**Product:** a disposable, graduated pipette tip of extended length, for 1 to 300 µl

**Who and why**
- Lab staff sampling from deep, narrow tubes foul the tube walls with the pipette when they use ordinary tips.

**Use**
- Reach 34 mm down through a 5.5 mm opening.
- Hold 300 µl with at least 8 mm of air below the pipette's cone.
- Let the user check 10, 100 and 200 µl by eye, within 5%.
- A full tip of water must not drip.
- Wiping the end on a tube wall (0.2 N sideways) must not rock the tip.

**Must fit**
- Universal 200 µl cone: 4.75 mm across at its end, seated 7 mm deep. Gauge bore 5.2 mm at the mouth, narrowing 0.07 mm per mm for 10 mm; 0.04 mm press on diameter.
- Ejector sleeve: flat end, 5.5 mm inside, 8 mm outside. It waits up to 2 mm off the tip and travels 4 mm.
- Our long-tip rack: 96 round holes of 5.3 mm at 9 mm pitch, with 42 mm clear below the deck's top and 24 mm above it. Tips are picked up from this rack.

**Forces**
- Seats at 30 N or less.
- Many users push with 54 N, the heaviest with 65 N. Neither may damage the tip.
- Ejects at 25 N or less, or 35 N after a 54 N push.

**Environment**
- Water, buffers, ethanol, bleach; storage at 4 °C; steam at 121 °C, once.

**Business**
- 50 million a year.
- Factory cost aim: 0.5 euro cent a tip, before racking and sterilising.
- At most 0.4 g each; every tip becomes lab waste.
- We are a cleanroom plastics moulder. We can give this product 3,000 press hours a year, and no hand work on single tips.

**Design reasoning**

**Fitting the length between tube, rack and cone**

I measure heights from the mouth, with the tip standing on it. Three demands compete for length: the tube wants a slim free end of 34 mm, the rack allows 42 mm below its deck and 24 mm above, and the sample needs its volume, 8 mm of air and 7 mm of cone.

Hanging the tip by its rim is the simplest layout, but it puts nearly the whole length below the deck, where there is only 42 mm. So the tip needs a shoulder partway along. I put it at 20.8 mm on a 59 mm tip: 38.2 mm hangs below the deck and 20.8 mm stands above. The barrel is 4.95 mm across at the shoulder and narrows from there, so it passes the 5.5 mm opening and has 0.175 mm of play a side in the rack hole.

With a barrel wall of 0.39 mm the bore is 4.17 mm at the shoulder. Adding up its cones from the orifice, 254 µl lies below the shoulder and 300 µl reaches 17.5 mm from the mouth. The column is thus 41.5 mm high. With 8 mm of air and 7 mm of cone I need 56.5 mm, so 59 mm has a little in hand.

**A shoulder that still draws from the mould**

The shoulder must overlap a 5.3 mm hole, also when the tip hangs to one side, so it has to be about 6 mm across or more. A short flange is out: behind it the tube would be narrower again, and a straight-draw cavity can't release that. A split cavity would, but it leaves a lengthwise seam and puts slides beside every cavity. Widening the tube and its bore together fails inside, since the core must come out through the 4.5 mm throat of the socket.

That leaves a solid sleeve or ribs. To draw, a sleeve has to run all the way from the rim. As wide as the ribs, it takes about 160 mm³ more plastic than they do, or 0.14 g, and brings the tip to 0.5 g. Even one 6 mm wide at its end comes to about 0.4 g, with nothing in hand, and stiffens the socket. Ribs it is: eight, spanning 6.5 mm at their square ends and widening to 7 mm at the rim, which gives their crests 0.7° of draft.

Each rib is 0.55 mm thick at its end and overlaps the rack by 0.6 mm. With the corners rounded, the eight bear on 2.61 mm². A 54 N push gives 54 / 2.61 = 21 MPa and the heaviest 65 / 2.61 = 25 MPa, against a yield of about 33 MPa for polypropylene. Six ribs would save about 0.01 g, but they bear on only 1.96 mm², and 65 N would take them to 33 MPa, which is yield. If the tip hangs to one side, the least overlap is still 0.425 mm, so all eight ribs bear.

The rib flanks get only 0.15° of draft. At 0.7° the ribs would be 0.92 mm thick behind the seal instead of 0.63 mm, which is more plastic and a stiffer collar just where I want it supple. The flanks are shallow and shrink off the steel.

**Sealing on a cone without a gasket**

A soft insert or second material would seal easily, but it needs another shot or an assembly step, and 0.5 cent doesn't pay for that. The tip's own wall has to be the spring.

A plain taper touching the cone over its full 7 mm is the obvious socket. The 0.04 mm press gives about 11.3 MPa of hoop stress (E 1400 MPa). Even with a 0.47 mm wall, the radial force is 2π × 11.3 × 0.47 × 7 = 234 N. With friction of 0.22 and the taper's 0.035, pushing it on takes 234 × 0.255 = 60 N, twice the limit.

So I relieve the socket by 0.1 mm a side and leave two low, round rings, at 4.5 and 5.8 mm, with their crests on the gauge cone. The wall behind them is about 0.47 mm. If some 2.6 mm of collar stretches, the radial force would be near 90 N with six ribs. I allow 7% more for the stiffer collar with eight, which makes 96 N. Seating then takes 96 × 0.255 = 24 N and ejection 96 × 0.185 = 18 N. These are estimates to be tested.

Two rings only 1.3 mm apart would let a long tip rock. Wiping with 0.2 N at the nose makes 0.2 × 53 = 10.6 N·mm, or 8 N at each ring. A guide band at 1.1 to 1.5 mm, sized just to touch the seated cone, spreads the hold over 4.7 mm and cuts that to 2.3 N.

**The user who pushes too hard**

On a 2° taper, ejection takes 0.185 / 0.255 of the push, so 54 N on means 39 N off. To stop the wedging I end the relief with a 16° ramp, from 6.8 to 7.2 mm. Friction of 0.22 locks only below 12.4°, so the ramp carries load without gripping. The cone's end meets it about 0.1 mm past the seat. I estimate 26 N to eject after a 54 N push.

At the mouth, a flare 5.8 mm wide catches a cone up to 0.5 mm off centre. The rim is 7.4 mm across, which leaves the ejector a 0.8 mm land and keeps 1.6 mm between neighbours in the rack. The press is gone after 0.04 / 0.07 = 0.57 mm of travel, well inside the sleeve's last 2 mm.

**Nose, orifice and marks**

The nose narrows in two steeper cones to a 0.9 mm end face with a 0.4 mm orifice, leaving 0.25 mm of wall. Surface tension there holds 4 × 0.072 / 0.0004 = 720 Pa, against 407 Pa for the 41.5 mm water column. A single microlitre stands 2.9 mm high.

Printed marks would cost an operation. I use outside steps 0.05 mm high at 25, 34.9 and 50.2 mm. They are 45° faces towards the nose, so they draw. The bore below them holds 200.3, 99.4 and 10.1 µl.

**Resin and mould**

The resin is clear medical polypropylene in a low-retention grade. Polystyrene softens below 121 °C. Polycarbonate survives the steam but costs more, and at about 2300 MPa it would raise the seating force by nearly two thirds.

Injection moulding is the only sensible route at 50 million. With 32 cavities and an expected 5 s cycle, the year takes 1.56 million shots, or 2,170 hours. The mould parts at the mouth and gates at the side of the rim, away from seal and sample, so melt runs from the thick collar into the thin barrel. The flow path is about 150 times the barrel wall, so the resin must flow easily and the mould must vent at the rib ends, nose and orifice. The polished core tapers all the way except at the two rings, which strip off warm with at most 0.2 / 4.79 = 4% of stretch.

Nothing is bought in but resin, and nothing is assembled. The line moulds the tip, strips it, checks it by camera, loads 96 nose down into a rack, then closes, wraps and sterilises it.

**Check against the brief**

- Reach: met, 38.2 mm at 4.95 mm or less.
- 300 µl with air: met, 10.5 mm of air.
- Marks: volumes within 1.5% at nominal sizes; moulded tips to be measured. Reading by eye isn't shown: at 10 µl, 5% is 0.5 / 2.75 = 0.18 mm of height. Users must try it, and a miss calls for a slimmer bore there.
- No drip: water to be tested, with the margin above. Ethanol's surface tension is too low to hold a full column alone, so it relies on the trapped air.
- Sideways wipe: to be tested.
- Cone, sleeve and rack: met on sizes. The cone's end fits at 5.2 − 0.07 × 7 + 0.04 = 4.75 mm, the sleeve's 5.5 to 8 mm face covers the 5.8 to 7.4 mm land, and the rack takes 38.2 of 42 mm below and 20.8 of 24 mm above.
- Seating at 30 N: to be tested, 24 N expected.
- Ejection: to be tested, 18 N expected, and 26 N after a hard push. I expect a miss on some pipettes: a worn, rounded cone meets the ramp late and a slim one passes it, and ejection may then need nearly 40 N. No single ramp can stop these too: a cone 0.06 mm slimmer seats 0.06 / 0.07 = 0.86 mm deeper, and a ramp set there lets the brief's 4.75 mm cone wedge first. So the pack should name the pipettes that eject the tip within 35 N when tested, and say that a worn cone needs replacing. That narrows a universal fit, so the miss stays open until the buyer has been asked and agrees.
- 54 N push: to be tested. A straight push gives 21 MPa at the rib ends, and yield is about 60% higher, but a tilted one loads some ribs more.
- 65 N push: to be tested. A straight push gives 25 MPa, and yield is about a third higher. A tilted one has less in hand, and may mark the rib ends. The brief rules out such damage, so thicker ends must be worked out for the tilted push before release.
- Liquids, cold and steam: the resin suits them; straightness and socket fit after steam to be tested, and seating at 4 °C, where the collar is stiffer.
- Mass: met, 385 mm³ × 0.905 = 0.35 g.
- Press hours: 2,170 expected; cycle to be tested.
- Cost: not costed. One material, no assembly, moulded marks and thin walls serve it, but resin, press time, mould and camera check have yet to be priced against the 0.5 cent.

One more limit: the tip needs its own rack. In a 5.8 mm hole the ribs bear on only about 1.5 mm², and 54 N would crush them, at 36 MPa.

design.py (build123d, millimetres) builds the pieces and their assembly, and ends with product, the parts list, where each made piece names the folder of its shop programs. Its other words: order: each copy with the way it comes from, and how far; yearly: how many are made in a year; spec: the ratings, loads, sizes and flows of such a product.

FILE: design.py
from math import radians, tan

from build123d import *


# The tip stands on its mouth. Heights run from there; sizes across are diameters.
LENGTH = 59
RIM_D, RIM_H = 7.4, 0.4  # takes the ejector, and fits a pitch of 9
COLLAR_D, COLLAR_Z, COLLAR_BLEND_R = 6.2, 3, 7
WAIST_D, WAIST_Z = 5.95, 5.5  # between the ribs: a supple wall, under 0.5, behind the sealing rings
STEP_D, STEP_Z = 5.8, 7.3  # the barrel where the collar ends
SHOULDER_D, SHOULDER_Z = 4.95, 20.8  # the barrel at the rib ends
NOSE_D, NOSE_Z = 3.6, 42.4
POINT_D, POINT_Z = 2.65, 50.2
END_D = 0.9
ORIFICE_D = 0.4
WALL = 0.39  # of the barrel, thinning along the last cone; it sets the volumes at the marks

# Socket "tip 200": its gauge cone, relieved round the sealing rings, whose crests lie on it.
GAUGE_D, TAPER, SOCKET_DEPTH = 5.2, 0.07, 10
CONE_SEAT, CONE_PRESS = 7, 0.04  # "tip cone 200": depth of its end, and its interference with the gauge cone
FLARE_D, FLARE_R = 5.8, 2.5  # lead-in for a cone 0.5 off centre; it leaves the ejector a land of 0.8
GUIDE_ZS = (1.1, 1.5)  # band that just touches the seated cone and keeps the tip from rocking
SEAL_ZS = (4.5, 5.8)
SEAL_H, SEAL_R = 0.1, 1.2  # low and round, to strip off the core
RAMP_ZS = (6.8, 7.2)  # the relief's end: too steep to wedge, it takes the excess of a hard push

# The rib ends carry the mounting push into the rack's tray.
RIBS, RIB_FOOT_D, RIB_END_D = 8, 7, 6.5
RIB_END_T, RIB_R = 0.55, 0.12
RIB_DRAFT = 0.15  # of the shallow flanks, which shrink off the steel: the ribs stay slim behind the seal
RIB_SINK = 0.01  # their root fillets run out under the tube's skin
TRAY_HOLE_D = 5.3  # in the maker's own rack; the barrel's play there is under a third of the ribs' overlap

MARK_ZS = (25, 34.9, POINT_Z)  # graduations at 200, 100 and 10 µl
LEDGE = 0.05  # graduations and the collar's end are fine 45° steps that face the nose, so that they draw

# The tube, from the collar to the last cone: (radius, height)
TUBE = [(COLLAR_D / 2, COLLAR_Z), (WAIST_D / 2, WAIST_Z), (STEP_D / 2, STEP_Z),
        (SHOULDER_D / 2, SHOULDER_Z), (NOSE_D / 2, NOSE_Z), (POINT_D / 2, POINT_Z)]


def tube_r(z):
    """Outside radius of the tube at a height."""
    (r0, z0), (r1, z1) = next(cone for cone in zip(TUBE, TUBE[1:]) if z <= cone[1][1])
    return r0 + (r1 - r0) * (z - z0) / (z1 - z0)


def gauge_r(z):
    """Radius of the socket's gauge cone at a height."""
    return (GAUGE_D - TAPER * z) / 2


def ribs():
    """The drafted ribs on their hub, with rounded crests and roots."""
    with BuildPart() as star:
        for z in (RIM_H, WAIST_Z, STEP_Z, SHOULDER_Z):
            run = SHOULDER_Z - z
            across = RIB_END_D + (RIB_FOOT_D - RIB_END_D) * run / (SHOULDER_Z - RIM_H)
            with BuildSketch(Plane.XY.offset(z)) as section:
                Circle(tube_r(z) - RIB_SINK)
                with PolarLocations(across / 4, RIBS):
                    Rectangle(across / 2, RIB_END_T + 2 * run * tan(radians(RIB_DRAFT)))
                fillet(section.vertices(), RIB_R)
        loft(ruled=True)
    return star.part


def bore():
    """The passage from mouth to orifice: flare, guide band, sealing rings, ramp, barrel and nose."""
    guide = [(gauge_r(z) + CONE_PRESS / 2, z) for z in GUIDE_ZS]
    relief = [(gauge_r(z) + SEAL_H, z) for z in (SEAL_ZS[0], RAMP_ZS[0])]
    throat = [(gauge_r(z), z) for z in (RAMP_ZS[1], SOCKET_DEPTH)]
    barrel = [(tube_r(z) - WALL, z) for z in (SHOULDER_Z, NOSE_Z, POINT_Z)]
    with BuildPart() as passage:
        with BuildSketch(Plane.XZ):
            with BuildLine():
                RadiusArc((FLARE_D / 2, 0), guide[0], FLARE_R)
                Polyline(*guide, *relief, *throat, *barrel, (ORIFICE_D / 2, LENGTH), (0, LENGTH), (0, 0), (FLARE_D / 2, 0))
            make_face()
            with Locations(*[(gauge_r(z) + SEAL_R, z) for z in SEAL_ZS]):
                Circle(SEAL_R, mode=Mode.SUBTRACT)
        revolve(axis=Axis.Z)
    return passage.part


def make_tip():
    rim = (RIM_D / 2, RIM_H)
    ledges = [(tube_r(z) + LEDGE, z - LEDGE) for z in (STEP_Z, *MARK_ZS)]
    marks = [(tube_r(z), z) for z in MARK_ZS if z != POINT_Z]
    outside = sorted(ledges + marks + TUBE, reverse=True)  # narrowing all the way to the nose
    with BuildPart() as tip:
        with BuildSketch(Plane.XZ):
            with BuildLine():
                RadiusArc(rim, outside[0], COLLAR_BLEND_R)
                Polyline(*outside, (END_D / 2, LENGTH), (0, LENGTH), (0, 0), (RIM_D / 2, 0), rim)
            make_face()
        revolve(axis=Axis.Z)
        add(ribs())
        add(bore(), mode=Mode.SUBTRACT)
    return tip.part


if __name__ == "__main__":
    assembly = Compound(children=[
        Location((0, 0, 0)) * make_tip(),  # Tip-1
    ])

# Handling, in mm and N
WEDGE = round(CONE_PRESS / TAPER, 2)  # the cone's travel from first touch to its seat
LIFT = 40  # takes the nose clear of the tray
EJECTOR_TRAVEL = 4
PUSH_ON, PUSH_OFF, WEIGHT = 24, 18, 0.003  # at the seat the rings press with 96 N; friction 0.22
HARD_PUSH = 54  # what users often give; the ramp then holds the cone 0.2 past its seat, and ejection takes about 26
TRAY = f"tip rack, holes {TRAY_HOLE_D}"  # the rib ends lie on it with 2.6 mm2: 21 MPa under the hard push
ON_TRAY = [(TRAY_HOLE_D + RIB_END_D) / 4, 0, SHOULDER_Z]
ON_RIBS = [RIB_END_D / 2, 0, (STEP_Z + SHOULDER_Z) / 2]
ON_RIM = [(RIM_D + FLARE_D) / 4, 0, 0]

product = {
    "name": "Extended-length graduated pipette tip, 300 µl",
    "yearly": 50_000_000,
    "pieces": {"Tip": {"folder": "tip", "material": "PP medical", "finish": "clear"}},  # a low-retention grade
    "order": [{"put": ["Tip-1"]}],
    "spec": {
        "size": [RIM_D, RIM_D, LENGTH],
        "grams": 0.35,
        "mates": [["Tip-1", "tip 200"]],  # the socket; the long, slim shoulder has the maker's own sizes and takes its own rack
        "wetted": ["Tip-1"],
        "meets": ["water", "ethanol", "bleach", "autoclave"],
        "range_c": [4, 121],
        "loads": [  # the tray's reaction: on the whole shoulder, and on the land of one rib; the socket bears it in use
            {"on": "Tip-1", "newtons": HARD_PUSH, "way": [0, 0, -1], "at": [0, 0, SHOULDER_Z]},
            {"on": "Tip-1", "newtons": HARD_PUSH / RIBS, "way": [0, 0, -1], "at": ON_TRAY},
        ],
        "flows": [{"of": "water", "bar": 0.05, "in": [0, 0, LENGTH - 0.5], "out": [0, 0, 0.5], "bore": ORIFICE_D}],
        "acts": [
            {"act": "set in rack", "mate": TRAY, "from": LIFT, "to": 0, "grip": "Tip-1", "at": ON_RIBS,
             "by": ["weight"], "curve": [[LIFT, -WEIGHT], [0, -WEIGHT]], "source": "worked"},
            {"act": "tip on", "mate": "tip cone 200", "from": 0, "to": CONE_SEAT, "grip": "Tip-1", "at": ON_RIBS,
             "by": ["sealing rings wedged on the cone"],
             "curve": [[0, 0], [CONE_SEAT - WEDGE, 0], [CONE_SEAT, PUSH_ON]], "source": "worked"},
            {"act": "lift", "mate": TRAY, "from": 0, "to": LIFT, "grip": "Tip-1", "at": ON_RIBS,
             "by": ["weight"], "curve": [[0, WEIGHT], [LIFT, WEIGHT]], "source": "worked"},
            {"act": "tip eject", "mate": "tip cone 200", "from": 0, "to": EJECTOR_TRAVEL, "grip": "Tip-1", "at": ON_RIM,
             "by": ["sealing rings wedged on the cone"],
             "curve": [[0, PUSH_OFF], [WEDGE, 0], [EJECTOR_TRAVEL, 0]], "source": "worked"},
        ],
    },
}
